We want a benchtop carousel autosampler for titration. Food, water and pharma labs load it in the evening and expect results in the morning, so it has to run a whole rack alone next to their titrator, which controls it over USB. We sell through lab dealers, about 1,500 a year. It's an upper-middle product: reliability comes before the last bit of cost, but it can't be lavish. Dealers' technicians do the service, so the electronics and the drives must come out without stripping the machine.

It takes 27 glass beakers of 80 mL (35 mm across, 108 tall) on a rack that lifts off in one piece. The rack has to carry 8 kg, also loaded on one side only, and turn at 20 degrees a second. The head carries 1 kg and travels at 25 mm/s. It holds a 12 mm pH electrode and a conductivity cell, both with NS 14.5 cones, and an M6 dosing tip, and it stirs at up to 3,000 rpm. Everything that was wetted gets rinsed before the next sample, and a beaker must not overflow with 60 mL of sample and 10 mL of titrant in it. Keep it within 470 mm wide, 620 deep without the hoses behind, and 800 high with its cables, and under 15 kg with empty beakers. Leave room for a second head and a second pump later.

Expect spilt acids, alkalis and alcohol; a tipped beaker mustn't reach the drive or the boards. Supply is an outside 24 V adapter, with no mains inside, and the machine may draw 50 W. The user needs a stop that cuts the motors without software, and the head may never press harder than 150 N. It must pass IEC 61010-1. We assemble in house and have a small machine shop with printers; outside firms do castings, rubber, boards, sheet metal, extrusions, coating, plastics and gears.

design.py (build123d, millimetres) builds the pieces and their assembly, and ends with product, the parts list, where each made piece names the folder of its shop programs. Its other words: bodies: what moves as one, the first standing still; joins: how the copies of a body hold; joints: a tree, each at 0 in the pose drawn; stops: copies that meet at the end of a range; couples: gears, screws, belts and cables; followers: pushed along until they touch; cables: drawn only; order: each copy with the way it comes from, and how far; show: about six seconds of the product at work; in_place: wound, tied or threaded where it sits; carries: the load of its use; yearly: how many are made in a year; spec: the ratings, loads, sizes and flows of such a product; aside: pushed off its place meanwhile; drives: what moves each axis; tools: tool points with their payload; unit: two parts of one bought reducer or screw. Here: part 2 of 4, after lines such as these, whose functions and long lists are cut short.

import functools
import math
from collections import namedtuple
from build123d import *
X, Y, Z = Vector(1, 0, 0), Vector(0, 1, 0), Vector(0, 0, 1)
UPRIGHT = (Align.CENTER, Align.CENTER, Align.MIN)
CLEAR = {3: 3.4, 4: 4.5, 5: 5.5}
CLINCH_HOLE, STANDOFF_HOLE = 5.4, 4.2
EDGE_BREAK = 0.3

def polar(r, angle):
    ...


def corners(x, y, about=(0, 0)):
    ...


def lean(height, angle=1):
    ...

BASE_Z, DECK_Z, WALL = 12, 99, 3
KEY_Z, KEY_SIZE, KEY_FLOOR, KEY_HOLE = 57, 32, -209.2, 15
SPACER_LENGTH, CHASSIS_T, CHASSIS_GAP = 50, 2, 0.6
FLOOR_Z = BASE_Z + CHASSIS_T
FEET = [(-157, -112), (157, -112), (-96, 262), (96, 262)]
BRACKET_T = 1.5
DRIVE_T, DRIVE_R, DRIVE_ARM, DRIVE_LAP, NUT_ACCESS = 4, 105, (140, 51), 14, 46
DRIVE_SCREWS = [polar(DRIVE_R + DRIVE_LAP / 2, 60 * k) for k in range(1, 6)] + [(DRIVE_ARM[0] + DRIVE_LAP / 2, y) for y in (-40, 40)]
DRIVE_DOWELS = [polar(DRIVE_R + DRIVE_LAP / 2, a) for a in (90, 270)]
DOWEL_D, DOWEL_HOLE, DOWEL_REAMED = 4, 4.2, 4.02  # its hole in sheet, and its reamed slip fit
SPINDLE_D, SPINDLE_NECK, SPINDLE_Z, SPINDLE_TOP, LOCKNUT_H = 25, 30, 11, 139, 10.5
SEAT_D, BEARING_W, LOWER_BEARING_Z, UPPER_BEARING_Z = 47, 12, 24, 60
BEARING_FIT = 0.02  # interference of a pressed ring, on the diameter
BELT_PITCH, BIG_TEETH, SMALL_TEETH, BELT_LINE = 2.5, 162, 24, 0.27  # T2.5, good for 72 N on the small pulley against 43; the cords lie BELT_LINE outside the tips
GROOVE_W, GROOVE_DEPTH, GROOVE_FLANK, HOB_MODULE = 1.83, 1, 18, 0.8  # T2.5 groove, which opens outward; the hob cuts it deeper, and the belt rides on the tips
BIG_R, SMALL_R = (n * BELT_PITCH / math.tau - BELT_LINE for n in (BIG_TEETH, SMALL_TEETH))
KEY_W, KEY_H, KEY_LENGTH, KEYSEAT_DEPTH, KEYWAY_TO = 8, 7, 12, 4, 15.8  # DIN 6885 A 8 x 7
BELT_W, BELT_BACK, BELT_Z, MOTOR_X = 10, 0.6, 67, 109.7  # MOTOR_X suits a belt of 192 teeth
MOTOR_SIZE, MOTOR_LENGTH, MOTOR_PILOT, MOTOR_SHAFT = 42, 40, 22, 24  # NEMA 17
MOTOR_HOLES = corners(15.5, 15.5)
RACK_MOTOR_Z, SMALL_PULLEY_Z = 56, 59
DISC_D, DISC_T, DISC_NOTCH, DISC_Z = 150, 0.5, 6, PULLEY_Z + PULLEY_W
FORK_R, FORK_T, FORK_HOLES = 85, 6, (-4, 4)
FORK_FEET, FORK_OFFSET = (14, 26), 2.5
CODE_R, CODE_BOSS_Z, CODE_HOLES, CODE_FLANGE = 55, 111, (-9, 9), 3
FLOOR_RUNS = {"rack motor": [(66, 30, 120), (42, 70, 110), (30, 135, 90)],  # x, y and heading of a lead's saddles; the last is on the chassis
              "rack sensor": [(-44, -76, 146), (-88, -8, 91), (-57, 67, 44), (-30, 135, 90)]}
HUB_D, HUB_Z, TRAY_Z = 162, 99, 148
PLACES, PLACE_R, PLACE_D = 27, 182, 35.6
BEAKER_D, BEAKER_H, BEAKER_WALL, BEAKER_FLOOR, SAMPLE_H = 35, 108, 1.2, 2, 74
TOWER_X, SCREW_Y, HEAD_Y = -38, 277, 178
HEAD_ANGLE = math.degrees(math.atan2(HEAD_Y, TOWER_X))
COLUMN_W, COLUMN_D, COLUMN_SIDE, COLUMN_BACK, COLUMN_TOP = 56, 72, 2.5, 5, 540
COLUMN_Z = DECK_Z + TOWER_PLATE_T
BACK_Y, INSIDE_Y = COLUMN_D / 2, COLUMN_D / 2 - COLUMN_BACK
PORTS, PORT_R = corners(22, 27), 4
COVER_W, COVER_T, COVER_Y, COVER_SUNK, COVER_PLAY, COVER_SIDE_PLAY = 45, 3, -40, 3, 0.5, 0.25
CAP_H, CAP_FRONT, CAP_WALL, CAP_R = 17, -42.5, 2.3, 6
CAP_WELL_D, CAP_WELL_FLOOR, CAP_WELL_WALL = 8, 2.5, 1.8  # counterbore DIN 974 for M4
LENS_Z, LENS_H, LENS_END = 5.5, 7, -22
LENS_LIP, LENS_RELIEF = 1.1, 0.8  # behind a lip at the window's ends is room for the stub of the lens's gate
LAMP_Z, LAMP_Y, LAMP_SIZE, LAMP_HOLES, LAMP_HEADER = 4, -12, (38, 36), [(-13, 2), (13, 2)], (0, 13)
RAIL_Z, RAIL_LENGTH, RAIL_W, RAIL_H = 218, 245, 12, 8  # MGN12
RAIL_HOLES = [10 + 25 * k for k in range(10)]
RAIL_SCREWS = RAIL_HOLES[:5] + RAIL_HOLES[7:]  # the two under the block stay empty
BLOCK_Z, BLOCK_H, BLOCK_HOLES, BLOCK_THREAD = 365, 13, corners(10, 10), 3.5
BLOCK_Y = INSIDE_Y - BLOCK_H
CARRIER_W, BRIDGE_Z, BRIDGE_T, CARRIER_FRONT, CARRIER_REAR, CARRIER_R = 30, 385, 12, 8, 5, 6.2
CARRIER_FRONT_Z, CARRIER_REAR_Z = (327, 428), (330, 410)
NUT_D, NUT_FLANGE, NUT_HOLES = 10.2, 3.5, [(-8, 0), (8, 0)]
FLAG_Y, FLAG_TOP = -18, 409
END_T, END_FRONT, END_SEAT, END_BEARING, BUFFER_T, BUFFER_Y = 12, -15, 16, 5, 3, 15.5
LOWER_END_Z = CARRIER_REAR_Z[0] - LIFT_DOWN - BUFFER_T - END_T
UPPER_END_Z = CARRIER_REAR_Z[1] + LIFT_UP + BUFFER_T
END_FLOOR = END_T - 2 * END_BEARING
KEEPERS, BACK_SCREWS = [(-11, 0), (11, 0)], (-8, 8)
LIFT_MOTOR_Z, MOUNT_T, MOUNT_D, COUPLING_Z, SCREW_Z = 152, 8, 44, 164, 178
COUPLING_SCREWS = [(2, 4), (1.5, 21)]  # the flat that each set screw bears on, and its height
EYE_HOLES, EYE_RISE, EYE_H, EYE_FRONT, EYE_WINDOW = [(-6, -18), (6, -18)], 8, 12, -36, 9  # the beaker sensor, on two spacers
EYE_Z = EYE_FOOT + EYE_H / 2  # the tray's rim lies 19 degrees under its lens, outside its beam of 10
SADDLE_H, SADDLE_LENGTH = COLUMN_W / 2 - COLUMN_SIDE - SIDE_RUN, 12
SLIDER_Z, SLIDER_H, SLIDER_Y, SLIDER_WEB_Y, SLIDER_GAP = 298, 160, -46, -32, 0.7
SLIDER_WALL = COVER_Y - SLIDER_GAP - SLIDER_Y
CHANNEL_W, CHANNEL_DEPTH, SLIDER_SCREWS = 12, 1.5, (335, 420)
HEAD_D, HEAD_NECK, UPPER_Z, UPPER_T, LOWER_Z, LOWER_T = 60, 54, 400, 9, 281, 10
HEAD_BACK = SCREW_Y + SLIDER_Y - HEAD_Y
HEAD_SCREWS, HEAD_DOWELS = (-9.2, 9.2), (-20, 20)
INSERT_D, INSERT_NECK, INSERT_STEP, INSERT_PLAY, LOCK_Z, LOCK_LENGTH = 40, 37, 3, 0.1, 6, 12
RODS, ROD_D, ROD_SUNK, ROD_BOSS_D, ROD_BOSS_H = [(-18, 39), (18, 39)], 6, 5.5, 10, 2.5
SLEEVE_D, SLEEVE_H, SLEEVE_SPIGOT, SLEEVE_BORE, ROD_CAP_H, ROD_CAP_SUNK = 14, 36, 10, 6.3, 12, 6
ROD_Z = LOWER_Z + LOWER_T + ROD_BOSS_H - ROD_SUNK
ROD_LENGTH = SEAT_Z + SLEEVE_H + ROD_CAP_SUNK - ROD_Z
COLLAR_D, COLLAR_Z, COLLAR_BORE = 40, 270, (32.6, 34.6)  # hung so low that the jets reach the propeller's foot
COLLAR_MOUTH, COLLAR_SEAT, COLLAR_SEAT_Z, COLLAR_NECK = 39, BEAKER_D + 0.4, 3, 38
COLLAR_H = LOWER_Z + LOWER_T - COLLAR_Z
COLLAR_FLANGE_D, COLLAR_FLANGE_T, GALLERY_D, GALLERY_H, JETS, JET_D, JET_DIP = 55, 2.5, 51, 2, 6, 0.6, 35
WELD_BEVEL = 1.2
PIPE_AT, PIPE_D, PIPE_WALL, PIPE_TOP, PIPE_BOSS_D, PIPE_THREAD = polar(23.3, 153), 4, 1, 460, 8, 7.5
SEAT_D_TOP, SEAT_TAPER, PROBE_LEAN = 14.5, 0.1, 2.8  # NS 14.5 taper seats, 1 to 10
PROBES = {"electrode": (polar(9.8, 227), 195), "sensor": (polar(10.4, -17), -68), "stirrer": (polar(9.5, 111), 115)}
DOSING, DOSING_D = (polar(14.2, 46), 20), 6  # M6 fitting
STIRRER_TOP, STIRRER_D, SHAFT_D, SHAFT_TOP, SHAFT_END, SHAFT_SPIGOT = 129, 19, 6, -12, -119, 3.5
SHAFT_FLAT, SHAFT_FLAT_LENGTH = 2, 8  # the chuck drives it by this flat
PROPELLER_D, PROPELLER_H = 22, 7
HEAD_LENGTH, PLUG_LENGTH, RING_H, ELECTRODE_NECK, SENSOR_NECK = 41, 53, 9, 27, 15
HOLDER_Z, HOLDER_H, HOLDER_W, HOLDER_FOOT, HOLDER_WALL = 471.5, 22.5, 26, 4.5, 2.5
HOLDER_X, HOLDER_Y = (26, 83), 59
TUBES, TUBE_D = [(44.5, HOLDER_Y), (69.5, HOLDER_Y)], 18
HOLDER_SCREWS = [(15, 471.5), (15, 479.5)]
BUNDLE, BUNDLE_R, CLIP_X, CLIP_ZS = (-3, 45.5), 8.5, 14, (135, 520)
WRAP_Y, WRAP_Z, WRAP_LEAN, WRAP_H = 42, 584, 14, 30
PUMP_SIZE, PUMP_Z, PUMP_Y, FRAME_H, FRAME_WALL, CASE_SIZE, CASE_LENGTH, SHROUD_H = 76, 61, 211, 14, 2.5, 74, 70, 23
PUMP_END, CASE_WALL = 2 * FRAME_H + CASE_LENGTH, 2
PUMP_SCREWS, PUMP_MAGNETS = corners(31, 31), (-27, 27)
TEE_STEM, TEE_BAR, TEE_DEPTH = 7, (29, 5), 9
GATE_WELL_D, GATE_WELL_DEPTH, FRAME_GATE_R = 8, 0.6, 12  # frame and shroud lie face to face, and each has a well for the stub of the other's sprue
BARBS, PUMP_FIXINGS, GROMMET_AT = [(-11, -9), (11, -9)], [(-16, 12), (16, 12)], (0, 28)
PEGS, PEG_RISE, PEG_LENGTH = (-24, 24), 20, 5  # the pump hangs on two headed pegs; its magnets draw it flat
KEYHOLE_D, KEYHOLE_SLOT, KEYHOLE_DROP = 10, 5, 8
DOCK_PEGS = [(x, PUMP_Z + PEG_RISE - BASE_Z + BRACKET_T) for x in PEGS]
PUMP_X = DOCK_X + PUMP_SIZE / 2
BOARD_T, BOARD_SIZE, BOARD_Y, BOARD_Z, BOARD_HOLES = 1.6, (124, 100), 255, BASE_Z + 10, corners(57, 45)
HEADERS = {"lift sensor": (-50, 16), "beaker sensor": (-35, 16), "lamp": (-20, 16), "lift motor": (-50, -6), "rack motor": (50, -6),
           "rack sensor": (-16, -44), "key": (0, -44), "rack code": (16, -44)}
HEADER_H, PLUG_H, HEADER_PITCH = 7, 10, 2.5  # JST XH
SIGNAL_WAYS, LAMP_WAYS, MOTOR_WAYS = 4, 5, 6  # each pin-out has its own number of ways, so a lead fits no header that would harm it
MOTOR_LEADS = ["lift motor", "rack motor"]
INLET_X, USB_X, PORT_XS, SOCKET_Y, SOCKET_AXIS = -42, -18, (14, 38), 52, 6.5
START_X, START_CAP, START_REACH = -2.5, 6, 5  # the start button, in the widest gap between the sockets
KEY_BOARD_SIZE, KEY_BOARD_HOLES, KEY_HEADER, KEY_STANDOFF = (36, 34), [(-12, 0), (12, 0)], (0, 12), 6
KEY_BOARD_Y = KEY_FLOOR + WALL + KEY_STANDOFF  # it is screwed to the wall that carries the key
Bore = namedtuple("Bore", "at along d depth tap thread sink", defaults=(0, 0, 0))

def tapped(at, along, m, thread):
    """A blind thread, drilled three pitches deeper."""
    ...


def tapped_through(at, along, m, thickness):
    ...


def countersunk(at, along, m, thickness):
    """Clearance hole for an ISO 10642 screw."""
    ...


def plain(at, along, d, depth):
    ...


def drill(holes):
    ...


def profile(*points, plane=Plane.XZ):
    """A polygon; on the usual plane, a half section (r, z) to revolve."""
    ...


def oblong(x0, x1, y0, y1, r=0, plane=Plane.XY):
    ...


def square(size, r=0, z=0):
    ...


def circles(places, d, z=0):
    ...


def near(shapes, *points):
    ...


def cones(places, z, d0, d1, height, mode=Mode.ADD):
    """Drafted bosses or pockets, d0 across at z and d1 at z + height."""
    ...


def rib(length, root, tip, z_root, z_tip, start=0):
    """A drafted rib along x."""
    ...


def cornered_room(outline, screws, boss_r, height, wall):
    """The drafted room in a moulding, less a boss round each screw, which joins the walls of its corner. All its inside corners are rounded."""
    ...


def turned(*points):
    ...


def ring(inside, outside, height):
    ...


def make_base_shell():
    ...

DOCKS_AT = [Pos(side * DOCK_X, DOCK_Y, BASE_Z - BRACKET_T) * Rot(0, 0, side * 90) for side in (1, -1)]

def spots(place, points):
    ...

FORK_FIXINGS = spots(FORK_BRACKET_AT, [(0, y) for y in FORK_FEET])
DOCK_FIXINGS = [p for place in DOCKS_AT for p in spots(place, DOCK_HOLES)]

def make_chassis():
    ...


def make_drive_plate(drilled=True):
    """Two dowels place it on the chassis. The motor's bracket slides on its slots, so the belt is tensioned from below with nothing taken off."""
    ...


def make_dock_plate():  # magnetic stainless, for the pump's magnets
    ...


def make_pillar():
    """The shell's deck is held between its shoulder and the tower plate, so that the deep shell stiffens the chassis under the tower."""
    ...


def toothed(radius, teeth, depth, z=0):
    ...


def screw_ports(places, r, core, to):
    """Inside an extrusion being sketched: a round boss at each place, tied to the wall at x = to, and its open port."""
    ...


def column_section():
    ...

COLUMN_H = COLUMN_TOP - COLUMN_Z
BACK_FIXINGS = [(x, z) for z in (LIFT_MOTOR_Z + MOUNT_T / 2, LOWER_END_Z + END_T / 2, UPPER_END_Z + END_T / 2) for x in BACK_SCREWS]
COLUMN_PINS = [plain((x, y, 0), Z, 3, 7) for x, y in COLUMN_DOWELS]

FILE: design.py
COLUMN_HOLES = ([tapped((x, y, 0), Z, 4, 15) for x, y in PORTS] + [tapped((x, y, COLUMN_H), -Z, 4, 10) for x, y in PORTS[2:]]
                + [tapped_through((0, BACK_Y, RAIL_Z + z - COLUMN_Z), -Y, 3, COLUMN_BACK) for z in RAIL_SCREWS]
                + [countersunk((x, BACK_Y, z - COLUMN_Z), -Y, 4, COLUMN_BACK) for x, z in BACK_FIXINGS]
                + [tapped_through((x, BACK_Y, z - COLUMN_Z), -Y, 3, COLUMN_BACK) for x, z in HOLDER_SCREWS + [(CLIP_X, z) for z in CLIP_ZS]])


def make_column():
    with BuildPart() as column:
        extrude(column_section(), COLUMN_H)
        drill(COLUMN_HOLES + COLUMN_PINS)
    return column.part


COVER_H = COLUMN_H + 2 * COVER_SUNK - COVER_PLAY
COVER_HOLES = [plain((0, 0, EYE_Z - COLUMN_Z + COVER_SUNK), Y, EYE_WINDOW, COVER_T)]  # for the beaker sensor


def cover_section():
    return oblong(-COVER_W / 2, COVER_W / 2, 0, COVER_T, 0.8)


def make_front_cover():
    """Its ends are caught in the tower plate and the cap, so that the slider can run round it."""
    with BuildPart() as cover:
        extrude(cover_section(), COVER_H)
        drill(COVER_HOLES)
    return cover.part


def cap_outline(inset, z=0):
    with BuildSketch(Plane.XY.offset(z)) as sketch:
        add(oblong(-COLUMN_W / 2 + inset, COLUMN_W / 2 - inset, CAP_FRONT + inset, BACK_Y - inset))
        fillet(sketch.vertices().group_by(Axis.Y)[0], CAP_R - inset)
        fillet(sketch.vertices().group_by(Axis.Y)[-1], 1.5)
    return sketch.sketch


def lens_window(gap=0):
    return oblong(-COLUMN_W, COLUMN_W, CAP_FRONT - 5, LENS_END - gap, plane=Plane.XY.offset(LENS_Z + gap))


def lens_relief():
    return oblong(LENS_LIP - COLUMN_W / 2, COLUMN_W / 2 - LENS_LIP, LENS_END, LENS_END + LENS_RELIEF, plane=Plane.XY.offset(LENS_Z))


def make_tower_cap():
    roof, wells = CAP_H - CAP_WALL, PORTS[2:]
    with BuildPart() as cheeks:  # a rib beside each edge of the front cover centres it in the slider
        with Locations(*[Pos(0, COVER_Y + COVER_T / 2) * Rot(0, 0, a) for a in (0, 180)]):
            add(rib(5, 1.6, 1.2, roof, 0, COVER_W / 2 + COVER_SIDE_PLAY - 0.2))
        extrude(cap_outline(CAP_WALL), roof, taper=1, mode=Mode.INTERSECT)
    with BuildPart() as cap:
        extrude(cap_outline(0), CAP_H, taper=1)
        fillet(cap.edges().group_by(Axis.Z)[-1], 0.8)
        add(cornered_room(cap_outline(CAP_WALL), wells, CAP_WELL_D / 2 + CAP_WELL_WALL, roof, CAP_WALL), mode=Mode.SUBTRACT)
        extrude(lens_window(), LENS_H, mode=Mode.SUBTRACT)
        extrude(lens_relief(), LENS_H, mode=Mode.SUBTRACT)
        add(cheeks.part)
        cones(wells, CAP_WELL_FLOOR, CAP_WELL_D, CAP_WELL_D + 0.3, CAP_H - CAP_WELL_FLOOR, Mode.SUBTRACT)
        extrude(circles(wells, CLEAR[4]), CAP_WELL_FLOOR, mode=Mode.SUBTRACT)
        for x in (-15, 15):  # a pin behind the front cover and a rib over it
            cones([(x, COVER_Y + COVER_T + 1.5)], 0, 2.6, 3, roof)
            with Locations(Pos(x, COVER_Y + 1.8) * Rot(0, 0, 90)):
                add(rib(2.5, 1.7, 1.4, roof, COVER_SUNK))
        bosses = spots(Pos(0, LAMP_Y), LAMP_HOLES)
        cones(bosses, LAMP_Z + BOARD_T, 4.8, 5.1, roof - LAMP_Z - BOARD_T)
        drill([plain((x, y, LAMP_Z + BOARD_T), Z, 1.8, 7) for x, y in bosses])
    return cap.part


def make_lens():
    """Its wall thins upward from both sides, so one half of the mould forms it all, and the other is flat."""
    gap = 0.05
    with BuildPart() as lens:
        extrude(cap_outline(0), CAP_H, taper=1)
        extrude(cap_outline(CAP_WALL, LENS_Z + LENS_H), -LENS_H, taper=1, mode=Mode.SUBTRACT)
        extrude(lens_window(gap), LENS_H - 2 * gap, mode=Mode.INTERSECT)
    return lens.part


# ---------------------------------------------------------------- lift

def end_block_outline():
    return oblong(-CARRIER_W / 2, CARRIER_W / 2, END_FRONT, INSIDE_Y, 2)


END_BORE, END_HOLE = END_SEAT - BEARING_FIT / 2, END_SEAT - 2
END_TOP_HOLES = [tapped_through((x, y, END_T), -Z, 3, END_T) for x, y in KEEPERS]
END_SIDE_HOLES = [tapped((x, INSIDE_Y, END_T / 2), -Y, 4, 8.5) for x in BACK_SCREWS] + [tapped((x, END_FRONT, END_T / 2), Y, 3, 4.8) for x in FORK_HOLES]


def make_end_block():
    """Two 625 bearings, kept in by two washers, hold the screw's foot; its top is free to slide in a third."""
    with BuildPart() as block:
        extrude(end_block_outline(), END_T)
        extrude(circles([(0, 0)], END_BORE, END_FLOOR), END_T, mode=Mode.SUBTRACT)
        cones([(0, 0)], END_T - 0.4, END_BORE, END_BORE + 0.8, 0.4, Mode.SUBTRACT)
        extrude(circles([(0, 0)], END_HOLE), END_T, mode=Mode.SUBTRACT)
        drill(END_TOP_HOLES + END_SIDE_HOLES)
    return block.part


def motor_mount_outline():
    with BuildSketch() as sketch:
        RectangleRounded(MOTOR_SIZE, MOUNT_D, 1)
        add(oblong(-CARRIER_W / 2, CARRIER_W / 2, 0, INSIDE_Y, 1))
        fillet(near(sketch.vertices(), (-CARRIER_W / 2, MOUNT_D / 2), (CARRIER_W / 2, MOUNT_D / 2)), 3.5)
    return sketch.sketch


MOUNT_BORE = MOTOR_PILOT + 0.1
MOUNT_TOP_HOLES = [plain((x, y, MOUNT_T), -Z, CLEAR[3], MOUNT_T) for x, y in MOTOR_HOLES] + [tapped_through((x, y, MOUNT_T), -Z, 3, MOUNT_T) for x, y in EYE_HOLES]
MOUNT_SIDE_HOLES = [tapped((x, INSIDE_Y, MOUNT_T / 2), -Y, 4, 8.5) for x in BACK_SCREWS]


def make_motor_mount():
    with BuildPart() as mount:
        extrude(motor_mount_outline(), MOUNT_T)
        extrude(circles([(0, 0)], MOUNT_BORE), MOUNT_T, mode=Mode.SUBTRACT)
        cones([(0, 0)], 0, MOUNT_BORE + 0.8, MOUNT_BORE, 0.4, Mode.SUBTRACT)
        drill(MOUNT_TOP_HOLES + MOUNT_SIDE_HOLES)
    return mount.part


def carrier_outline():
    """An H: one leg for the slider, one for the rail's block, the nut in the bridge, whose underside is z = 0."""
    front, rear = SLIDER_WEB_Y + CARRIER_FRONT, BLOCK_Y - CARRIER_REAR
    with BuildSketch(Plane.YZ.offset(-CARRIER_W / 2)) as sketch:
        add(oblong(SLIDER_WEB_Y, front, *(z - BRIDGE_Z for z in CARRIER_FRONT_Z), 0.5))
        add(oblong(rear, BLOCK_Y, *(z - BRIDGE_Z for z in CARRIER_REAR_Z), 0.5))
        add(oblong(front, rear, 0, BRIDGE_T))
        fillet(near(sketch.vertices(), *[(y, z) for y in (front, rear) for z in (0, BRIDGE_T)]), CARRIER_R)
    return sketch.sketch


BLOCK_FIXINGS = [(x, BLOCK_Z + z) for x, z in BLOCK_HOLES]
FLAG_SUNK = 20 - (FLAG_TOP - BRIDGE_Z - BRIDGE_T)
CARRIER_PINS = [plain((0, FLAG_Y, BRIDGE_T + 0.5), -Z, 3, FLAG_SUNK + 1.5)]
CARRIER_HOLES = ([plain((0, 0, BRIDGE_T), -Z, NUT_D + 0.2, BRIDGE_T)] + [tapped_through((x, y, BRIDGE_T), -Z, 3, BRIDGE_T) for x, y in NUT_HOLES]
                 + [plain((x, SLIDER_WEB_Y, z - BRIDGE_Z), Y, 6.2, CARRIER_FRONT) for x, z in BLOCK_FIXINGS]
                 + [plain((x, BLOCK_Y, z - BRIDGE_Z), -Y, CLEAR[3], CARRIER_REAR) for x, z in BLOCK_FIXINGS]
                 + [tapped_through((0, SLIDER_WEB_Y, z - BRIDGE_Z), Y, 4, CARRIER_FRONT) for z in SLIDER_SCREWS])


def make_carriage():
    with BuildPart() as carriage:
        extrude(carrier_outline(), CARRIER_W, dir=X)
        drill(CARRIER_HOLES + CARRIER_PINS)
    return carriage.part


# ---------------------------------------------------------------- head

SLIDER_WINDOW = (SLIDER_Y + SLIDER_WALL, COVER_Y + COVER_T + SLIDER_GAP)


def slider_section():
    """It wraps round the front cover; two thin cheeks run in the slots beside it."""
    cheek, window = COLUMN_W / 2 - COLUMN_SIDE - SLIDER_GAP, COVER_W / 2 + SLIDER_GAP
    with BuildSketch() as sketch:
        add(oblong(-COLUMN_W / 2, COLUMN_W / 2, SLIDER_Y, -BACK_Y - SLIDER_GAP, 1))
        add(oblong(-cheek, cheek, SLIDER_WINDOW[0], SLIDER_WEB_Y, 0.5))
        add(oblong(-window, window, *SLIDER_WINDOW, 0.5), mode=Mode.SUBTRACT)
        add(oblong(-CHANNEL_W / 2, CHANNEL_W / 2, SLIDER_Y - 2, SLIDER_Y + CHANNEL_DEPTH, 0.5), mode=Mode.SUBTRACT)
    return sketch.sketch


SLIDER_WEB = SLIDER_WEB_Y - SLIDER_WINDOW[1]
HEAD_FIXINGS = [(x, UPPER_Z + UPPER_T / 2) for x in HEAD_SCREWS]
HEAD_PINS = [(x, UPPER_Z + UPPER_T / 2) for x in HEAD_DOWELS]
SLIDER_HOLES = ([plain((0, SLIDER_Y + CHANNEL_DEPTH, z - SLIDER_Z), Y, 9.5, SLIDER_WALL - CHANNEL_DEPTH) for z in SLIDER_SCREWS]
                + [countersunk((0, SLIDER_WINDOW[1], z - SLIDER_Z), Y, 4, SLIDER_WEB) for z in SLIDER_SCREWS]
                + [plain((x, SLIDER_WEB_Y, z - SLIDER_Z), -Y, 9.5, SLIDER_WEB) for x, z in HEAD_FIXINGS]
                + [countersunk((x, SLIDER_WINDOW[0], z - SLIDER_Z), -Y, 4, SLIDER_WALL) for x, z in HEAD_FIXINGS]
                + [plain((x, SLIDER_Y, z - SLIDER_Z), Y, 3.1, SLIDER_WALL) for x, z in HEAD_PINS])


def make_slider():
    with BuildPart() as slider:
        extrude(slider_section(), SLIDER_H)
        drill(SLIDER_HOLES)
    return slider.part


def head_outline(back):
    with BuildSketch() as sketch:
        Circle(HEAD_D / 2)
        add(oblong(-HEAD_NECK / 2, HEAD_NECK / 2, 0, back, 1))
        waist = math.sqrt(HEAD_D ** 2 - HEAD_NECK ** 2) / 2
        fillet(near(sketch.vertices(), (-HEAD_NECK / 2, waist), (HEAD_NECK / 2, waist)), 8)
    return sketch.sketch


def leaning(at, azimuth, z=UPPER_T):
    """A probe's axis where it meets the upper plate's top: the probes spread upward and gather in the beaker."""
    return Pos(*at, z) * Rot(0, 0, azimuth) * Rot(0, PROBE_LEAN, 0)


def taper_d(z):
    return SEAT_D_TOP + SEAT_TAPER * z


DOSING_AXIS = leaning(*DOSING)
DOSING_SEAT = [tapped_through((DOSING_AXIS * Pos(0, 0, 0.5)).position, -DOSING_AXIS.z_axis.direction, DOSING_D, UPPER_T + 1)]
LOCK_SEAT = [plain((-INSERT_D / 2, 0, LOCK_Z), X, 3.1, LOCK_LENGTH - (HEAD_D - INSERT_D) / 2)]
UPPER_SIDE_HOLES = [tapped((x, HEAD_BACK, UPPER_T / 2), -Y, 4, 12) for x in HEAD_SCREWS] + [tapped_through((-HEAD_D / 2, 0, LOCK_Z), X, 3, (HEAD_D - INSERT_D) / 2 + 0.1)]
UPPER_PINS = [plain((x, HEAD_BACK, UPPER_T / 2), -Y, 3, 6.5) for x in HEAD_DOWELS]
UPPER_STEPS = [(INSERT_D + INSERT_PLAY, UPPER_T - INSERT_STEP), (INSERT_NECK + 0.4, UPPER_T)]  # diameter and depth, from above
PIPE_HOLE = PIPE_D + 0.7


def make_upper_plate():
    with BuildPart() as plate:
        extrude(head_outline(HEAD_BACK), UPPER_T)
        chamfer(plate.faces().filter_by(Plane.XY).edges(), EDGE_BREAK)
        for d, depth in UPPER_STEPS:
            extrude(circles([(0, 0)], d, UPPER_T), -depth, mode=Mode.SUBTRACT)
        cones([(0, 0)], UPPER_T - 0.3, UPPER_STEPS[0][0], UPPER_STEPS[0][0] + 0.6, 0.3, Mode.SUBTRACT)
        extrude(circles(RODS, SLEEVE_SPIGOT), UPPER_T, mode=Mode.SUBTRACT)
        extrude(circles([PIPE_AT], PIPE_HOLE), UPPER_T, mode=Mode.SUBTRACT)
        drill(UPPER_SIDE_HOLES + UPPER_PINS)
    return plate.part


def make_probe_insert():
    """It lies flush in the upper plate and has the seats that chemicals reach. A set screw's tip clocks it and holds it down."""
    with BuildPart() as insert:
        extrude(circles([(0, 0)], INSERT_NECK), INSERT_STEP)
        extrude(circles([(0, 0)], INSERT_D, INSERT_STEP), UPPER_T - INSERT_STEP)
        with Locations(*[leaning(*probe) * Pos(0, 0, -UPPER_T - 1) for probe in PROBES.values()]):
            Cone(taper_d(-UPPER_T - 1) / 2, taper_d(1) / 2, UPPER_T + 2, align=UPRIGHT, mode=Mode.SUBTRACT)
        drill(DOSING_SEAT + LOCK_SEAT)
    return insert.part


LOWER_BACK = HEAD_BACK - 1.5
LOWER_HOLES = [countersunk((x, y, 0), Z, 3, ROD_Z - LOWER_Z) for x, y in RODS]
GALLERY_TOP, BOSS_TOP = COLLAR_FLANGE_T + GALLERY_H, LOWER_T + ROD_BOSS_H
LOWER_STEPS = [(COLLAR_FLANGE_D, COLLAR_FLANGE_T), (GALLERY_D, GALLERY_TOP), (COLLAR_NECK, LOWER_T)]  # diameter and depth, from below
PIPE_SEAT = [tapped_through((*PIPE_AT, BOSS_TOP), -Z, PIPE_D, BOSS_TOP - GALLERY_TOP)]


def make_lower_plate():
    """The collar is welded into it from below, and closes the middle step of its bore: the gallery that feeds the jets."""
    with BuildPart() as plate:
        extrude(head_outline(LOWER_BACK), LOWER_T)
        extrude(circles(RODS, ROD_BOSS_D, LOWER_T), ROD_BOSS_H)
        extrude(circles([PIPE_AT], PIPE_BOSS_D, LOWER_T), ROD_BOSS_H)
        for d, depth in LOWER_STEPS:
            extrude(circles([(0, 0)], d), depth, mode=Mode.SUBTRACT)
        extrude(circles(RODS, ROD_D, ROD_Z - LOWER_Z), ROD_SUNK, mode=Mode.SUBTRACT)
        drill(LOWER_HOLES + PIPE_SEAT)
    return plate.part


PRESS = 0.08  # on the diameter, in plastics
COLLAR_SKIRT = LOWER_Z - COLLAR_Z
JET_Z = COLLAR_SKIRT + COLLAR_FLANGE_T + GALLERY_H / 2
JET_AXES = [(Vector(*polar(COLLAR_NECK / 2, a), JET_Z), Vector(*polar(math.cos(math.radians(JET_DIP)), a), math.sin(math.radians(JET_DIP))))
            for a in range(15, 360, 360 // JETS)]
COLLAR_HOLES = [plain(at - way * 3.4, way, JET_D, 3.9) for at, way in JET_AXES]


def make_rinse_collar():
    """Its cone centres the beaker's mouth and seats on it; it sprays the probes from all sides as they rise through it.
    It is pressed home, and both bevelled seams, which lie open, are filled with PP rod by hot gas and shaved flush."""
    r, flange, neck, step = COLLAR_D / 2, (COLLAR_FLANGE_D + PRESS) / 2, (COLLAR_NECK + PRESS) / 2, COLLAR_SKIRT + COLLAR_FLANGE_T
    with BuildPart() as collar:
        revolve(profile((COLLAR_MOUTH / 2, 0), (r - 0.2, 0), (r, 0.2), (r, COLLAR_SKIRT), (flange - WELD_BEVEL, COLLAR_SKIRT), (flange, COLLAR_SKIRT + WELD_BEVEL),
                        (flange, step - 0.4), (flange - 0.4, step), (neck, step), (neck, COLLAR_H - WELD_BEVEL), (neck - WELD_BEVEL, COLLAR_H), (COLLAR_BORE[1] / 2, COLLAR_H),
                        (COLLAR_BORE[0] / 2, COLLAR_SEAT_Z), (COLLAR_SEAT / 2, COLLAR_SEAT_Z)))
        drill(COLLAR_HOLES)
    return collar.part


PIPE_Z = LOWER_Z + BOSS_TOP - PIPE_THREAD
PIPE_LENGTH = PIPE_TOP - PIPE_Z


def make_rinse_pipe():
    """Its lower end has an M4 thread, sealed with PTFE paste."""
    r, bore = PIPE_D / 2, PIPE_D / 2 - PIPE_WALL
    return turned((bore, 0), (r - 0.4, 0), (r, 0.4), (r, PIPE_LENGTH - 0.4), (r - 0.4, PIPE_LENGTH), (bore, PIPE_LENGTH))


ROD_THREADS = [tapped((0, 0, 0), Z, 3, 7), tapped((0, 0, ROD_LENGTH), -Z, 3, 7)]


def make_head_rod():
    r = ROD_D / 2
    with BuildPart() as rod:
        revolve(profile((0, 0), (r - 0.4, 0), (r, 0.4), (r, ROD_LENGTH - 0.4), (r - 0.4, ROD_LENGTH), (0, ROD_LENGTH)))
        drill(ROD_THREADS)
    return rod.part


SLEEVE_SUNK = UPPER_T - 1


def make_rod_sleeve():
    """Its spigot is knurled and pressed into the upper plate."""
    r, spigot, bore = SLEEVE_D / 2, (SLEEVE_SPIGOT + PRESS) / 2, SLEEVE_BORE / 2
    return turned((bore, -SLEEVE_SUNK), (spigot - 0.4, -SLEEVE_SUNK), (spigot, 0.4 - SLEEVE_SUNK), (spigot, 0), (r, 0), (r, SLEEVE_H - 0.4), (r - 0.4, SLEEVE_H), (bore, SLEEVE_H))


ROD_CAP_HOLES = [countersunk((0, 0, ROD_CAP_H), -Z, 3, ROD_CAP_H - ROD_CAP_SUNK)]


def make_rod_cap():
    """It lands on the sleeve, and so lifts the collar off the beaker."""
    r = SLEEVE_D / 2
    with BuildPart() as cap:
        revolve(profile((0, ROD_CAP_SUNK), (ROD_D / 2, ROD_CAP_SUNK), (ROD_D / 2, 0), (r - 0.4, 0), (r, 0.4), (r, ROD_CAP_H - 0.4), (r - 0.4, ROD_CAP_H), (0, ROD_CAP_H)))
        drill(ROD_CAP_HOLES)
    return cap.part


SHAFT_LENGTH, SPIGOT_LENGTH, SPIGOT_ROOT = SHAFT_TOP - SHAFT_END, 5, 0.6


def make_stirrer_shaft():
    """Steel under a white PTFE coat, bare only in the chuck and on the knurled spigot that the propeller is moulded on."""
    r, spigot = SHAFT_D / 2, SHAFT_SPIGOT / 2
    with BuildPart() as shaft:
        revolve(profile((0, -SPIGOT_LENGTH), (spigot, -SPIGOT_LENGTH), (spigot, -SPIGOT_ROOT), (spigot + SPIGOT_ROOT, 0), (r, 0),
                        (r, SHAFT_LENGTH - 0.5), (r - 0.5, SHAFT_LENGTH), (0, SHAFT_LENGTH)))
        extrude(oblong(SHAFT_FLAT, r, -r, r, plane=Plane.XY.offset(SHAFT_LENGTH)), -SHAFT_FLAT_LENGTH, mode=Mode.SUBTRACT)
    return shaft.part


def make_propeller(cored=True):
    """Three wedge blades that drive the sample downward."""
    with BuildPart() as blade:
        for x, high, wide in ((2, 4, 1.8), (PROPELLER_D / 2 - 0.5, 1.8, 2.8)):
            add(profile((-wide, 0), (wide, 0), (wide - 0.1, 0.8), (0.9 - wide, high), (0.1 - wide, high), plane=Plane.YZ.offset(x)))
        loft(ruled=True)
    with BuildPart() as propeller:
        cones([(0, 0)], 0, SHAFT_D + 1.4, SHAFT_D + 0.4, PROPELLER_H)
        with PolarLocations(0, 3, 95):
            add(blade.part)
        drill([Bore(Vector(0, 0, PROPELLER_H), -Z, SHAFT_SPIGOT, SPIGOT_LENGTH, sink=SHAFT_SPIGOT + 2 * SPIGOT_ROOT)] if cored else [])
    return propeller.part


HOLDER_FLANGE = (10, HOLDER_X[0] + 7)
HOLDER_HOLES = [plain((x, BACK_Y + WALL, z - HOLDER_Z), -Y, CLEAR[3], WALL) for x, z in HOLDER_SCREWS]


def holder_outline(inset, z):
    return oblong(HOLDER_X[0] + inset, HOLDER_X[1] - inset, HOLDER_Y - HOLDER_W / 2 + inset, HOLDER_Y + HOLDER_W / 2 - inset, 6 - inset, Plane.XY.offset(z))


def make_side_holder(drilled=True):
    """Two storage tubes hang in it by their rims. An angled foot screws to the column's back."""
    (toe, web), heel = HOLDER_FLANGE, HOLDER_Y - HOLDER_W / 2 + 2
    foot = profile((toe, BACK_Y), (web, BACK_Y), (web, heel), (web - WALL, heel), (web - WALL, BACK_Y + WALL), (toe, BACK_Y + WALL), plane=Plane.XY)
    with BuildPart() as holder:
        extrude(holder_outline(0, 0), HOLDER_H, taper=1)
        fillet(holder.edges().group_by(Axis.Z)[-1], 0.8)
        extrude(foot, HOLDER_H - 3, dir=Z, taper=0.5)
        extrude(foot, HOLDER_FOOT, dir=-Z, taper=0.5)
        extrude(holder_outline(HOLDER_WALL, 0), HOLDER_H - HOLDER_WALL, taper=1, mode=Mode.SUBTRACT)
        extrude(circles(TUBES, TUBE_D + 0.6, HOLDER_H), -HOLDER_WALL, mode=Mode.SUBTRACT)
        drill(HOLDER_HOLES if drilled else [])
    return holder.part


# ---------------------------------------------------------------- pump

MAGNET_D, MAGNET_T = 8, 2
MAGNET_SEATS = [Plane((side * PUMP_SIZE / 2, y, FRAME_H / 2), z_dir=-side * X) for side in (-1, 1) for y in PUMP_MAGNETS]
GROMMET_HOLE = 6


def gate_wells(places):
    cones(places, 0, GATE_WELL_D, GATE_WELL_D - 2 * GATE_WELL_DEPTH, GATE_WELL_DEPTH, Mode.SUBTRACT)


def make_pump_frame():
    """The same moulding closes both ends. Its magnets dock the pump, and take the next one."""
    narrow, room = PUMP_SIZE - 2 * lean(FRAME_H, 0.5), PUMP_SIZE - 2 * WALL
    with BuildPart() as frame:
        extrude(square(narrow, 4.5), FRAME_H, taper=-0.5)
        fillet(frame.edges().group_by(Axis.Z)[0], 1)
        with Locations(Pos(0, 0, FRAME_H) * Rot(180, 0, 0)):
            add(cornered_room(square(room), PUMP_SCREWS, 3.5, FRAME_H - FRAME_WALL, FRAME_WALL), mode=Mode.SUBTRACT)
        gate_wells([(0, 0)])
        cones(PUMP_SCREWS, 0, CLEAR[3], CLEAR[3] + 0.3, FRAME_H, Mode.SUBTRACT)
        for places, d in ((BARBS, 8), (PUMP_FIXINGS, CLEAR[3]), ([GROMMET_AT], GROMMET_HOLE)):
            extrude(circles(places, d), FRAME_WALL, mode=Mode.SUBTRACT)
        drill([plain(seat.origin, seat.z_dir, MAGNET_D + 0.1, MAGNET_T) for seat in MAGNET_SEATS])
    return frame.part


def case_section():
    inside = CASE_SIZE / 2 - CASE_WALL
    with BuildSketch() as sketch:
        RectangleRounded(CASE_SIZE, CASE_SIZE, 3)
        Rectangle(2 * inside, 2 * inside, mode=Mode.SUBTRACT)
        with Locations(*corners(33, 33)):
            Rectangle(4, 4)
        screw_ports(PUMP_SCREWS, 3, 2.5, inside)
    return sketch.sketch


CASE_HOLES = [tapped((x, y, z), way, 3, 10) for x, y in PUMP_SCREWS for z, way in ((0, Z), (CASE_LENGTH, -Z))]
KEYHOLE_ENDS = ((KEYHOLE_SLOT - STANDOFF_HOLE) / 2 - PEG_RISE, KEYHOLE_DROP - PEG_RISE)  # y of the slot's end and of the wide hole


def make_pump_case():
    """Two keyholes in one side drop over the heads of the dock's pegs."""
    with BuildPart() as case:
        extrude(case_section(), CASE_LENGTH)
        with BuildSketch(Plane.YZ.offset(-CASE_SIZE / 2)):
            for z in PEGS:
                with Locations((0, CASE_LENGTH / 2 + z)):
                    SlotCenterPoint((sum(KEYHOLE_ENDS) / 2, 0), (KEYHOLE_ENDS[0], 0), KEYHOLE_SLOT)
                    with Locations((KEYHOLE_ENDS[1], 0)):
                        Circle(KEYHOLE_D / 2)
        extrude(amount=CASE_WALL, mode=Mode.SUBTRACT)
        drill(CASE_HOLES)
    return case.part


def tee_slot(angle):
    """On one side of the shroud: a tube is laid in through the stem, and stays in the bar."""
    with BuildSketch(Plane((0, 0, 0), polar(1, angle), polar(1, angle - 90)).offset(CASE_SIZE / 2 - 5)) as sketch:
        add(oblong(-TEE_STEM / 2, TEE_STEM / 2, SHROUD_H - TEE_DEPTH - 1, SHROUD_H))
        with Locations((0, SHROUD_H - TEE_DEPTH - TEE_BAR[1] / 2)):
            SlotOverall(*TEE_BAR)
    return sketch.sketch


SHROUD_FOOT = CASE_SIZE - 2 * lean(SHROUD_H, 0.5)


def shroud_room():
    with BuildPart() as room:
        extrude(square(SHROUD_FOOT - 2 * FRAME_WALL, 1.5, FRAME_WALL), SHROUD_H, taper=-0.5)
        fillet(room.edges().group_by(Axis.Z)[0], FRAME_WALL / 2)
        cones(PUMP_SCREWS, FRAME_WALL, 6.2, 6.3, FRAME_WALL)  # flat seats for the screws' heads
    return room.part


def make_pump_shroud():
    with BuildPart() as shroud:
        extrude(square(SHROUD_FOOT, 3), SHROUD_H, taper=-0.5)
        add(shroud_room(), mode=Mode.SUBTRACT)
        for angle in range(0, 360, 90):
            extrude(tee_slot(angle), 6, mode=Mode.SUBTRACT)
        extrude(circles(PUMP_SCREWS, CLEAR[3]), FRAME_WALL, mode=Mode.SUBTRACT)
        gate_wells([polar(FRAME_GATE_R, angle) for angle in range(0, 360, 90)])  # it fits any way round
    return shroud.part


# ---------------------------------------------------------------- bought parts

@functools.cache
def screw(kind, d, length):
    """Socket cap, button, pan or countersunk head; the shank points to -z."""
    r = d / 2
    across, high = {"cap": (1.5 * d + 1, d), "button": (1.9 * d, 0.55 * d), "pan": (1.88 * d, 0.8 * d), "countersunk": (2.24 * d, 0)}[kind]
    head = {"cap": [(r, 0), (across / 2, 0), (across / 2, high - 0.3), (across / 2 - 0.3, high)],
            "countersunk": [(r, r - across / 2), (across / 2, 0)]}.get(kind, [(r, 0), (across / 2, 0), (across / 2, 0.2 * high), (0.4 * across, 0.7 * high), (0.24 * across, high)])
    with BuildPart() as part:
        revolve(profile((0, -length), (r - 0.3, -length), (r, 0.3 - length), *head, (0, high)))
        with BuildSketch(Plane.XY.offset(high)):
            RegularPolygon(0.36 * d, 6)
        extrude(amount=-0.4 * d, mode=Mode.SUBTRACT)
    return part.part


def pin(d, length, edge=0.3):
    return turned((0, 0), (d / 2 - edge, 0), (d / 2, edge), (d / 2, length - edge), (d / 2 - edge, length), (0, length))


def hexagon(flats, height):
    with BuildPart() as part:
        with BuildSketch():
            RegularPolygon(flats / 2, 6, major_radius=False)
        extrude(amount=height)
    return part.part


def make_hex_spacer():
    with BuildPart() as spacer:
        add(hexagon(7, SPACER_LENGTH))
        extrude(circles([(0, 0)], 4, SPACER_LENGTH), 7)
        drill([plain((0, 0, 0), Z, 4, 10)])
    return spacer.part


def make_thrust_nut():
    with BuildPart() as nut:
        add(hexagon(8, 4.7))
        cones([(0, 0)], 4.7, 7.5, 6.4, 1.5)
        Hole(2.5)
    return nut.part


def make_key_nut():
    with BuildPart() as nut:
        add(hexagon(5.5, 2.4))
        Hole(1.5)
    return nut.part


def grub(length):
    return turned((0, 0), (0, -length), (1.15, -length), (1.5, 0.4 - length), (1.5, 0))

def make_stepper():
    with BuildPart() as motor:
        for z, length, corner in ((0, 8, 3), (-8, MOTOR_LENGTH - 17, 5), (9 - MOTOR_LENGTH, 9, 3)):
            with BuildSketch(Plane.XY.offset(z)) as face:
                Rectangle(MOTOR_SIZE, MOTOR_SIZE)
                chamfer(face.vertices(), corner)
            extrude(amount=-length)
        extrude(circles([(0, 0)], MOTOR_PILOT), 2)
        drill([plain((0, 0, 2), -Z, 5.1, 12)] + [plain((x, y, 0), -Z, 3, 4.5) for x, y in MOTOR_HOLES])
    return motor.part


def make_stepper_shaft():
    with BuildPart() as shaft:
        extrude(circles([(0, 0)], 5, -10), MOTOR_SHAFT + 10)
        extrude(oblong(2, 3, -3, 3, plane=Plane.XY.offset(4)), MOTOR_SHAFT, mode=Mode.SUBTRACT)
    return shaft.part


def make_small_pulley():
    low = BELT_Z - 0.5 - SMALL_PULLEY_Z
    with BuildPart() as pulley:
        extrude(circles([(0, 0)], 16), low - 1)
        extrude(circles([(0, 0)], 23, low - 1), 1)
        extrude(toothed(SMALL_R, SMALL_TEETH, GROOVE_DEPTH, low), BELT_W + 1)
        extrude(circles([(0, 0)], 23, low + BELT_W + 1), 1)
        Hole(2.5)
        drill([plain((8, 0, 3.5), -X, 3, 8)])
    return pulley.part


def make_belt():
    """Its back; the teeth lie in the pulleys' grooves"""
    slope = math.degrees(math.acos((BIG_R - SMALL_R) / MOTOR_X))
    with BuildPart() as belt:
        with BuildSketch():
            for out, mode in ((BELT_BACK, Mode.ADD), (0.01, Mode.SUBTRACT)):
                big = [polar(BIG_R + out, a) for a in (slope, 180, -slope)]
                small = [Vector(MOTOR_X, 0) + polar(SMALL_R + out, a) for a in (-slope, 0, slope)]
                with BuildLine():
                    ThreePointArc(*big)
                    Line(big[2], small[0])
                    ThreePointArc(*small)
                    Line(small[2], big[0])
                make_face(mode=mode)
        extrude(amount=BELT_W)
    return belt.part


def make_parallel_key():
    with BuildPart() as key:
        with BuildSketch():
            SlotOverall(KEY_LENGTH, KEY_W)
        extrude(amount=KEY_H)
    return key.part


def make_locknut():
    with BuildPart() as nut:
        revolve(profile((12.5, 0), (16.5, 0), (16.5, 2.5), (20, 2.5), (20, LOCKNUT_H - 2), (16, LOCKNUT_H), (12.5, LOCKNUT_H)))
        with PolarLocations(20, 4):
            Box(5, 5, LOCKNUT_H, align=UPRIGHT, mode=Mode.SUBTRACT)
    return nut.part


def make_light_barrier():
    with BuildPart() as fork:
        extrude(oblong(-4, 16, -7, 7, 0.5), FORK_T)
        extrude(oblong(8, 16, -2.5, 2.5), FORK_T, mode=Mode.SUBTRACT)
        extrude(circles([(0, y) for y in FORK_HOLES], 3.2), FORK_T, mode=Mode.SUBTRACT)
    return fork.part


def make_beaker_sensor():
    """Its beams cross on the beaker's near wall, which mirrors them back; what lies before or behind isn't seen."""
    with BuildPart() as sensor:
        extrude(oblong(-10, 10, EYE_FRONT, -14, 1), EYE_H)
        extrude(circles(EYE_HOLES, 3.2), EYE_H, mode=Mode.SUBTRACT)
        drill([plain((0, EYE_FRONT, EYE_H / 2), Y, 6, 0.5)])
    return sensor.part


def make_code_sensor():
    with BuildPart() as sensor:
        extrude(oblong(-12, 12, -5, 5, 2), CODE_FLANGE)
        extrude(oblong(-6, 6, -5, 5, 1), 9)
        extrude(circles([(x, 0) for x in CODE_HOLES], 2.4), CODE_FLANGE, mode=Mode.SUBTRACT)
    return sensor.part


def rail_section(gap=0):
    half = RAIL_W / 2 + gap
    right = [(half, 0), (half, -4.5), (half - 1, -5.5), (half, -6.5), (half, -RAIL_H - gap)]
    return profile(*right, *[(-x, y) for x, y in reversed(right)], plane=Plane.XY)


def make_rail():
    with BuildPart() as rail:
        extrude(rail_section(), RAIL_LENGTH, dir=Z)
        drill([plain((0, -RAIL_H, z), Y, d, depth) for z in RAIL_HOLES for d, depth in ((6, 4.5), (3.5, RAIL_H))])
    return rail.part


def make_rail_block():
    with BuildPart() as block:
        extrude(oblong(-13.5, 13.5, -BLOCK_H, -3, 0.5), 22.7, both=True)
        extrude(rail_section(0.03), 22.7, both=True, mode=Mode.SUBTRACT)
        drill([plain((x, -BLOCK_H, z), Y, 3, BLOCK_THREAD) for x, z in BLOCK_HOLES])
    return block.part


SCREW_THREAD = (LOWER_END_Z + END_FLOOR - 7 - SCREW_Z, LOWER_END_Z + END_FLOOR - SCREW_Z)


def make_lead_screw():
    foot, top = LOWER_END_Z + END_T - SCREW_Z, UPPER_END_Z + END_FLOOR - SCREW_Z
    with BuildPart() as lead_screw:
        revolve(profile((0, 0), (2, 0), (2, SCREW_THREAD[0]), (2.5, SCREW_THREAD[0]), (2.5, foot), (4, foot), (4, top - 0.5), (2.49, top - 0.5), (2.49, top + 6), (2, top + 6.5), (0, top + 6.5)))
        extrude(oblong(COUPLING_SCREWS[1][0], 3, -3, 3), 10, mode=Mode.SUBTRACT)
    return lead_screw.part


def make_lead_nut():
    with BuildPart() as nut:
        extrude(oblong(-11.5, 11.5, -5.7, 5.7, 4), NUT_FLANGE)
        extrude(circles([(0, 0)], NUT_D), -BRIDGE_T)
        Hole(4.03)
        extrude(circles(NUT_HOLES, CLEAR[3]), NUT_FLANGE, mode=Mode.SUBTRACT)
    return nut.part


def make_coupling():
    with BuildPart() as coupling:
        revolve(profile((2.5, 0), (9.5, 0), (9.5, 25), (2, 25), (2, 13), (2.5, 13)))
        for k, z in enumerate((9, 11, 13, 15)):
            extrude(oblong(-10, 10, -3 if k % 2 else -10, 10 if k % 2 else 3, plane=Plane.XY.offset(z + 0.2)), 0.6, mode=Mode.SUBTRACT)
        drill([plain((9.5, 0, z), -X, 3, 9.5) for _, z in COUPLING_SCREWS])
    return coupling.part


def make_beaker():
    r, inner = BEAKER_D / 2, BEAKER_D / 2 - BEAKER_WALL
    return turned((0, 0), (r - 1.5, 0), (r, 1.5), (r, BEAKER_H), (inner, BEAKER_H), (inner, BEAKER_FLOOR), (0, BEAKER_FLOOR))


def make_probe_stem(d, neck, collar):
    r, low = d / 2, -UPPER_T
    return turned((0, -105), (r / 2, -104), (r - 0.5, -101), (r - 0.5, -95), (r, -93), (r, low), (taper_d(low) / 2, low), (taper_d(collar) / 2, collar), (r, collar),
                  (r, neck), (4, neck), (4, neck + 12), (0, neck + 12))


def make_probe_head():
    return turned((0, 12), (4.03, 12), (4.03, 0), (7.4, 0), (8, 1), (8, HEAD_LENGTH), (5.5, HEAD_LENGTH), (5.5, HEAD_LENGTH + 10), (0, HEAD_LENGTH + 10))


def make_probe_plug():
    with BuildPart() as plug:
        revolve(profile((5.5, 0), (8.2, 0), (8.2, 16), (7, 16), (7, 16 + RING_H), (8, 16 + RING_H), (8, 35), (6, 36), (3.4, PLUG_LENGTH), (0, PLUG_LENGTH), (0, 10), (5.5, 10)))
        with PolarLocations(8.6, 14):
            Cylinder(0.9, 15, align=UPRIGHT, mode=Mode.SUBTRACT)
    return plug.part


def make_stirrer_drive():
    r, low = STIRRER_D / 2, -UPPER_T
    return turned((4.05, -22), (5, -22), (taper_d(low) / 2 - 1, low), (taper_d(low) / 2, low), (taper_d(4) / 2, 4), (taper_d(4) / 2, 22), (r - 1, 32), (r, STIRRER_TOP - 1), (r - 1, STIRRER_TOP), (0, STIRRER_TOP), (0, 0), (4.05, 0))


def make_stirrer_chuck():
    grip = (SHAFT_D - PRESS) / 2
    with BuildPart() as chuck:
        revolve(profile((grip, -26), (4, -26), (4, 0), (0, 0), (0, SHAFT_TOP), (grip, SHAFT_TOP)))
        extrude(oblong(SHAFT_FLAT + 0.05, 3.1, -2.3, 2.3, plane=Plane.XY.offset(SHAFT_TOP)), 1 - SHAFT_FLAT_LENGTH)
    return chuck.part


def make_dosing_tube():
    r = DOSING_D / 2
    return turned((0.6, -109), (1.1, -109), (1.5, -104), (1.5, -UPPER_T), (r, -UPPER_T), (r, 0.2), (4, 0.2), (4, 8), (1.5, 8), (1.5, 43), (4, 43), (4, 61), (0.6, 61))


def make_hose_union():
    """A push-in socket for the 4 mm pipe below; above, the same barb as on the pump, for the hose's 4.5 bore."""
    grip = (PIPE_D - 0.1) / 2
    return turned((grip, 0), (4, 0), (4, 14), (2.3, 14), (2.3, 20), (2.7, 20), (2.2, 25), (1.2, 25), (1.2, 8), (grip, 8))


def make_storage_tube():
    """An electrode hangs by its cone in the NS 14.5 socket and shuts it; its bulb stays 13 off the bottom."""
    r = TUBE_D / 2
    with BuildPart() as tube:
        with BuildSketch(Plane.XZ):
            with BuildLine():
                RadiusArc((0, -104), (r, r - 104), -r)
                Polyline((r, r - 104), (r, 0), (10.6, 0), (10.8, 15), (taper_d(0) / 2, 15), (taper_d(-12) / 2, 3), (r - 1, 1), (r - 1, r - 104))
                RadiusArc((r - 1, r - 104), (0, -103), r - 1)
                Line((0, -103), (0, -104))
            make_face()
        revolve()
    return tube.part


def make_line_clip():
    x, y = BUNDLE
    with BuildPart() as clip:
        with BuildSketch(Plane.XY.offset(-5)):
            add(oblong(x, CLIP_X + 5, BACK_Y, BACK_Y + 1))
            add(oblong(x + 4, CLIP_X + 5, BACK_Y, BACK_Y + 2))
            with Locations(BUNDLE):
                Circle(y - BACK_Y - 0.05)
                Circle(BUNDLE_R, mode=Mode.SUBTRACT)
        extrude(amount=10)
        drill([plain((CLIP_X, BACK_Y, 0), Y, CLEAR[3], 2)])
    return clip.part


def make_saddle():
    """It holds a lead, whose axis is z, against a wall at +x."""
    wall = SADDLE_H
    with BuildPart() as saddle:
        with BuildSketch():
            add(oblong(wall - 1, wall, -9, 9))
            add(oblong(-3.1, wall, -3.1, 3.1, 1))
            add(oblong(-2.1, wall + 1, -2.1, 2.1, 0.8), mode=Mode.SUBTRACT)
        extrude(amount=SADDLE_LENGTH)
    return saddle.part


def make_spiral_wrap():
    with BuildPart() as wrap:
        with BuildLine():
            path = Helix(13, WRAP_H - 11.5, BUNDLE_R + 0.5)
        sweep(profile((BUNDLE_R, 0), (BUNDLE_R + 1, 0), (BUNDLE_R + 1, 11.5), (BUNDLE_R, 11.5)), path, is_frenet=True)
    return wrap.part


def make_diaphragm_pump():
    """Head against the frame's end wall at z = 0, hose barbs through it."""
    with BuildPart() as pump:
        extrude(square(44, 5), 26)
        extrude(circles([(0, 0)], 36, 26), 46)
        cones(BARBS, -16, 4.4, 5.4, 5)
        extrude(circles(BARBS, 4.6), -11)
        drill([plain((x, y, -16), Z, 3, 20) for x, y in BARBS] + [plain((x, y, 0), Z, 3, 7) for x, y in PUMP_FIXINGS])
    return pump.part


def make_grommet():
    r = GROMMET_HOLE / 2
    return turned((1.7, -1.5), (4.5, -1.5), (4.5, 0), (r, 0), (r, FRAME_WALL), (4.5, FRAME_WALL), (4.5, FRAME_WALL + 1.5), (1.7, FRAME_WALL + 1.5))


def end_pin(ways):
    return (ways - 1) * HEADER_PITCH / 2


def make_header(ways):
    """JST XH; the slots at its end pins key the plug, and let in none with fewer ways."""
    end = end_pin(ways)
    with BuildPart() as header:
        extrude(oblong(-end - 2.45, end + 2.45, -3.4, 2.35), HEADER_H)
        extrude(oblong(-end - 1.65, end + 1.65, -2.6, 1.55, plane=Plane.XY.offset(2)), HEADER_H, mode=Mode.SUBTRACT)
        for x in (-end, end):
            extrude(oblong(x - 0.7, x + 0.7, 0, 3, plane=Plane.XY.offset(3)), HEADER_H, mode=Mode.SUBTRACT)
    return header.part


def make_harness_plug(ways):
    end = end_pin(ways)
    with BuildPart() as plug:
        extrude(oblong(-end - 1.69, end + 1.69, -2.64, 1.59, plane=Plane.XY.offset(2)), PLUG_H - 2)
        for x in (-end, end):
            extrude(oblong(x - 0.6, x + 0.6, 0, 2.3, plane=Plane.XY.offset(3.2)), PLUG_H - 3.2)
    return plug.part


def make_socket(width, depth, height, mouth):
    """A board socket whose mouth looks to +y at y = 0."""
    with BuildPart() as socket:
        extrude(oblong(-width / 2, width / 2, -depth, 0), height)
        with BuildSketch(Plane((0, 0, SOCKET_AXIS), X, -Y)):
            Circle(mouth[0] / 2) if len(mouth) == 1 else RectangleRounded(*mouth, 1)
        extrude(amount=8, mode=Mode.SUBTRACT)
    return socket.part


def make_start_button():
    """Its cap ends inside the shell's rear wall, so that nothing leans on it."""
    with BuildPart() as button:
        extrude(oblong(-4, 4, -9, 0), 10)
        with BuildSketch(Plane((0, 0, SOCKET_AXIS), X, -Y)):
            Circle(START_CAP / 2)
        extrude(amount=-START_REACH)
    return button.part


def make_port_plug():
    return turned((0, -8), (4.54, -8), (4.54, 0), (6.2, 0), (6.2, 18), (3, 28), (0, 28))


def make_host_plug():
    return turned((0, 0), (3.5, 0), (5, 12), (7, 12), (7, 28), (4.8, 28), (4.8, 22), (0, 22))


# ---------------------------------------------------------------- places

def tower(z, x=0, y=0):
    return Pos(TOWER_X + x, SCREW_Y + y, z)


def head(z, x=0, y=0):
    return Pos(TOWER_X + x, HEAD_Y + y, z)


def rack(z, x=0, y=0):
    return Rot(0, 0, HEAD_ANGLE) * Pos(x, y, z)


FLIP, TO_FRONT, TO_REAR, TO_RIGHT, FLAT_FORWARD = Rot(180, 0, 0), Rot(90, 0, 0), Rot(-90, 0, 0), Rot(0, 90, 0), Rot(0, 0, -90)
SEATS = {name: head(UPPER_Z) * leaning(*probe) for name, probe in (PROBES | {"dosing": DOSING}).items()}
ELECTRODE_PLUG = SEATS["electrode"] * Pos(0, 0, ELECTRODE_NECK + HEAD_LENGTH)
SENSOR_PLUG = SEATS["sensor"] * Pos(0, 0, SENSOR_NECK + HEAD_LENGTH)
RACK_MOTOR, LIFT_MOTOR, COUPLING = Pos(MOTOR_X, 0, RACK_MOTOR_Z), tower(LIFT_MOTOR_Z) * FLAT_FORWARD, tower(COUPLING_Z) * FLAT_FORWARD
RACK_FORK = Location(Plane((FORK_T / 2, -FORK_R, DISC_Z + DISC_T / 2), Y, -X))
LIFT_FORK = tower(UPPER_END_Z + END_T / 2, 0, END_FRONT) * Location(Plane((0, 0, 0), -Z, -Y))
CODE_SENSOR = Pos(0, CODE_R, CODE_BOSS_Z - CODE_FLANGE)
MAIN_BOARD = Pos(0, BOARD_Y, BOARD_Z)
KEY_BOARD = Pos(0, KEY_BOARD_Y + BOARD_T, KEY_Z) * TO_FRONT
LAMP_BOARD = tower(COLUMN_TOP + LAMP_Z, 0, LAMP_Y)
PLUGS = {name: MAIN_BOARD * Pos(x, y, BOARD_T) for name, (x, y) in HEADERS.items()} | {"key board": KEY_BOARD * Pos(*KEY_HEADER) * FLIP, "lamp board": LAMP_BOARD * Pos(*LAMP_HEADER) * FLIP}
SIGNAL_LEADS = [name for name in PLUGS if name not in MOTOR_LEADS + ["lamp"]]
PORT_PLUGS = [MAIN_BOARD * Pos(x, SOCKET_Y, BOARD_T + SOCKET_AXIS) * TO_REAR for x in PORT_XS]
WRAP = tower(WRAP_Z, BUNDLE[0], WRAP_Y) * Rot(WRAP_LEAN, 0, 0)
PUMP_FRONT = Pos(PUMP_X, PUMP_Y, PUMP_Z) * TO_REAR
PUMP_REAR = PUMP_FRONT * Pos(0, 0, PUMP_END) * Rot(0, 180, 0)
HOST_PLUGS = [Pos(TOWER_X + x, 375, 7) * TO_REAR for x in (-32, 2, -15)]  # on the bench behind the tower
SINKER = Pos(PUMP_X - 75, 385, 7) * Rot(0, -90, 0)  # goes into the solvent bottle
FLOOR_SADDLES = {name: [Location(Plane((x, y, (FLOOR_Z if (x, y, a) == run[-1] else BASE_Z) + SADDLE_H), -Z, polar(1, a))) for x, y, a in run] for name, run in FLOOR_RUNS.items()}
FORK_SADDLE = Pos(FORK_T / 2 - SADDLE_H, -FORK_R - FORK_OFFSET, 48) * FLIP
PEG_ENDS = [place * Pos(x, BRACKET_T, z) * TO_FRONT * Pos(0, 0, PEG_LENGTH) for place in DOCKS_AT for x, z in DOCK_PEGS]
BEAKERS = [rack(TRAY_Z + WALL, *polar(PLACE_R, k * 360 / PLACES)) for k in range(PLACES)]

if __name__ == "__main__":
    m3x6, m3x8, m3x10, m4x6, m4x8 = screw("button", 3, 6), screw("cap", 3, 8), screw("button", 3, 10), screw("button", 4, 6), screw("button", 4, 8)
    sunk_m3x12, sunk_m4x12, small_tapping = screw("countersunk", 3, 12), screw("countersunk", 4, 12), screw("pan", 2.2, 6.5)
    set_screw, saddle, m4_washer, large_washer = grub(6), make_saddle(), ring(4.3, 9, 0.8), ring(3.2, 9, 0.8)
    clinch = turned((2, -0.9), (2.7, -0.9), (2.7, 0), (3.95, 0), (3.95, 2), (2, 2))
    small_clinch = turned((1.5, -0.9), (2.1, -0.9), (2.1, 0), (3.15, 0), (3.15, 1.5), (1.5, 1.5))
    foot = turned((0, 0), (9, 0), (10, 2), (10, BASE_Z), (2, BASE_Z), (2, BASE_Z + 6), (0, BASE_Z + 6))
    big_inner, big_outer = ring(SPINDLE_D, 32, BEARING_W), ring(32.4, SEAT_D, BEARING_W)
    small_inner, small_outer = ring(5, 8.5, END_BEARING), ring(8.9, END_SEAT, END_BEARING)
    v_ring = turned((14.6, 1.3), (16, 1.3), (18.2, -0.8), (19.2, -0.8), (17.5, 1.9), (19, 2.1), (19, 6), (14.6, 6))
    buffer = turned((0, 0), (0, -BUFFER_T), (3.35, -BUFFER_T), (4, 0))
    stepper, stepper_shaft, fork, end_block, pillar, dock = make_stepper(), make_stepper_shaft(), make_light_barrier(), make_end_block(), make_pillar(), make_dock_plate()
    header, plug, hex_spacer, beaker, pump_frame = make_header(SIGNAL_WAYS), make_harness_plug(SIGNAL_WAYS), make_hex_spacer(), make_beaker(), make_pump_frame()
    rod, sleeve, rod_cap, probe_head, probe_plug = make_head_rod(), make_rod_sleeve(), make_rod_cap(), make_probe_head(), make_probe_plug()
    sample = turned((0, 0), (BEAKER_D / 2 - BEAKER_WALL, 0), (BEAKER_D / 2 - BEAKER_WALL, SAMPLE_H), (0, SAMPLE_H))
    screw_bearing_zs = (LOWER_END_Z + END_FLOOR, LOWER_END_Z + END_FLOOR + END_BEARING, UPPER_END_Z + END_FLOOR)
    assembly = Compound(children=[
        Pos(0, 0, BASE_Z) * make_chassis(),  # Chassis-1
        Pos(0, 0, 0) * make_base_shell(),  # Base shell-1
        *[Pos(x, y, FLOOR_Z) * clinch for x, y in FEET + DOCK_FIXINGS + DRIVE_SCREWS],  # Clinch nut
        Pos(0, 0, BASE_Z - DRIVE_T) * make_drive_plate(),  # Drive plate-1
        *[Pos(x, y, BASE_Z - DRIVE_T) * FLIP * clinch for x, y in FORK_FIXINGS],  # Drive nut
        *[Pos(x, y, BASE_Z - DRIVE_T) * pin(DOWEL_D, 8) for x, y in DRIVE_DOWELS],  # Drive dowel
        *[Pos(x, y, BASE_Z - DRIVE_T) * FLIP * m4x8 for x, y in DRIVE_SCREWS],  # Drive screw
        *[Pos(x, y, 0) * foot for x, y in FEET],  # Foot
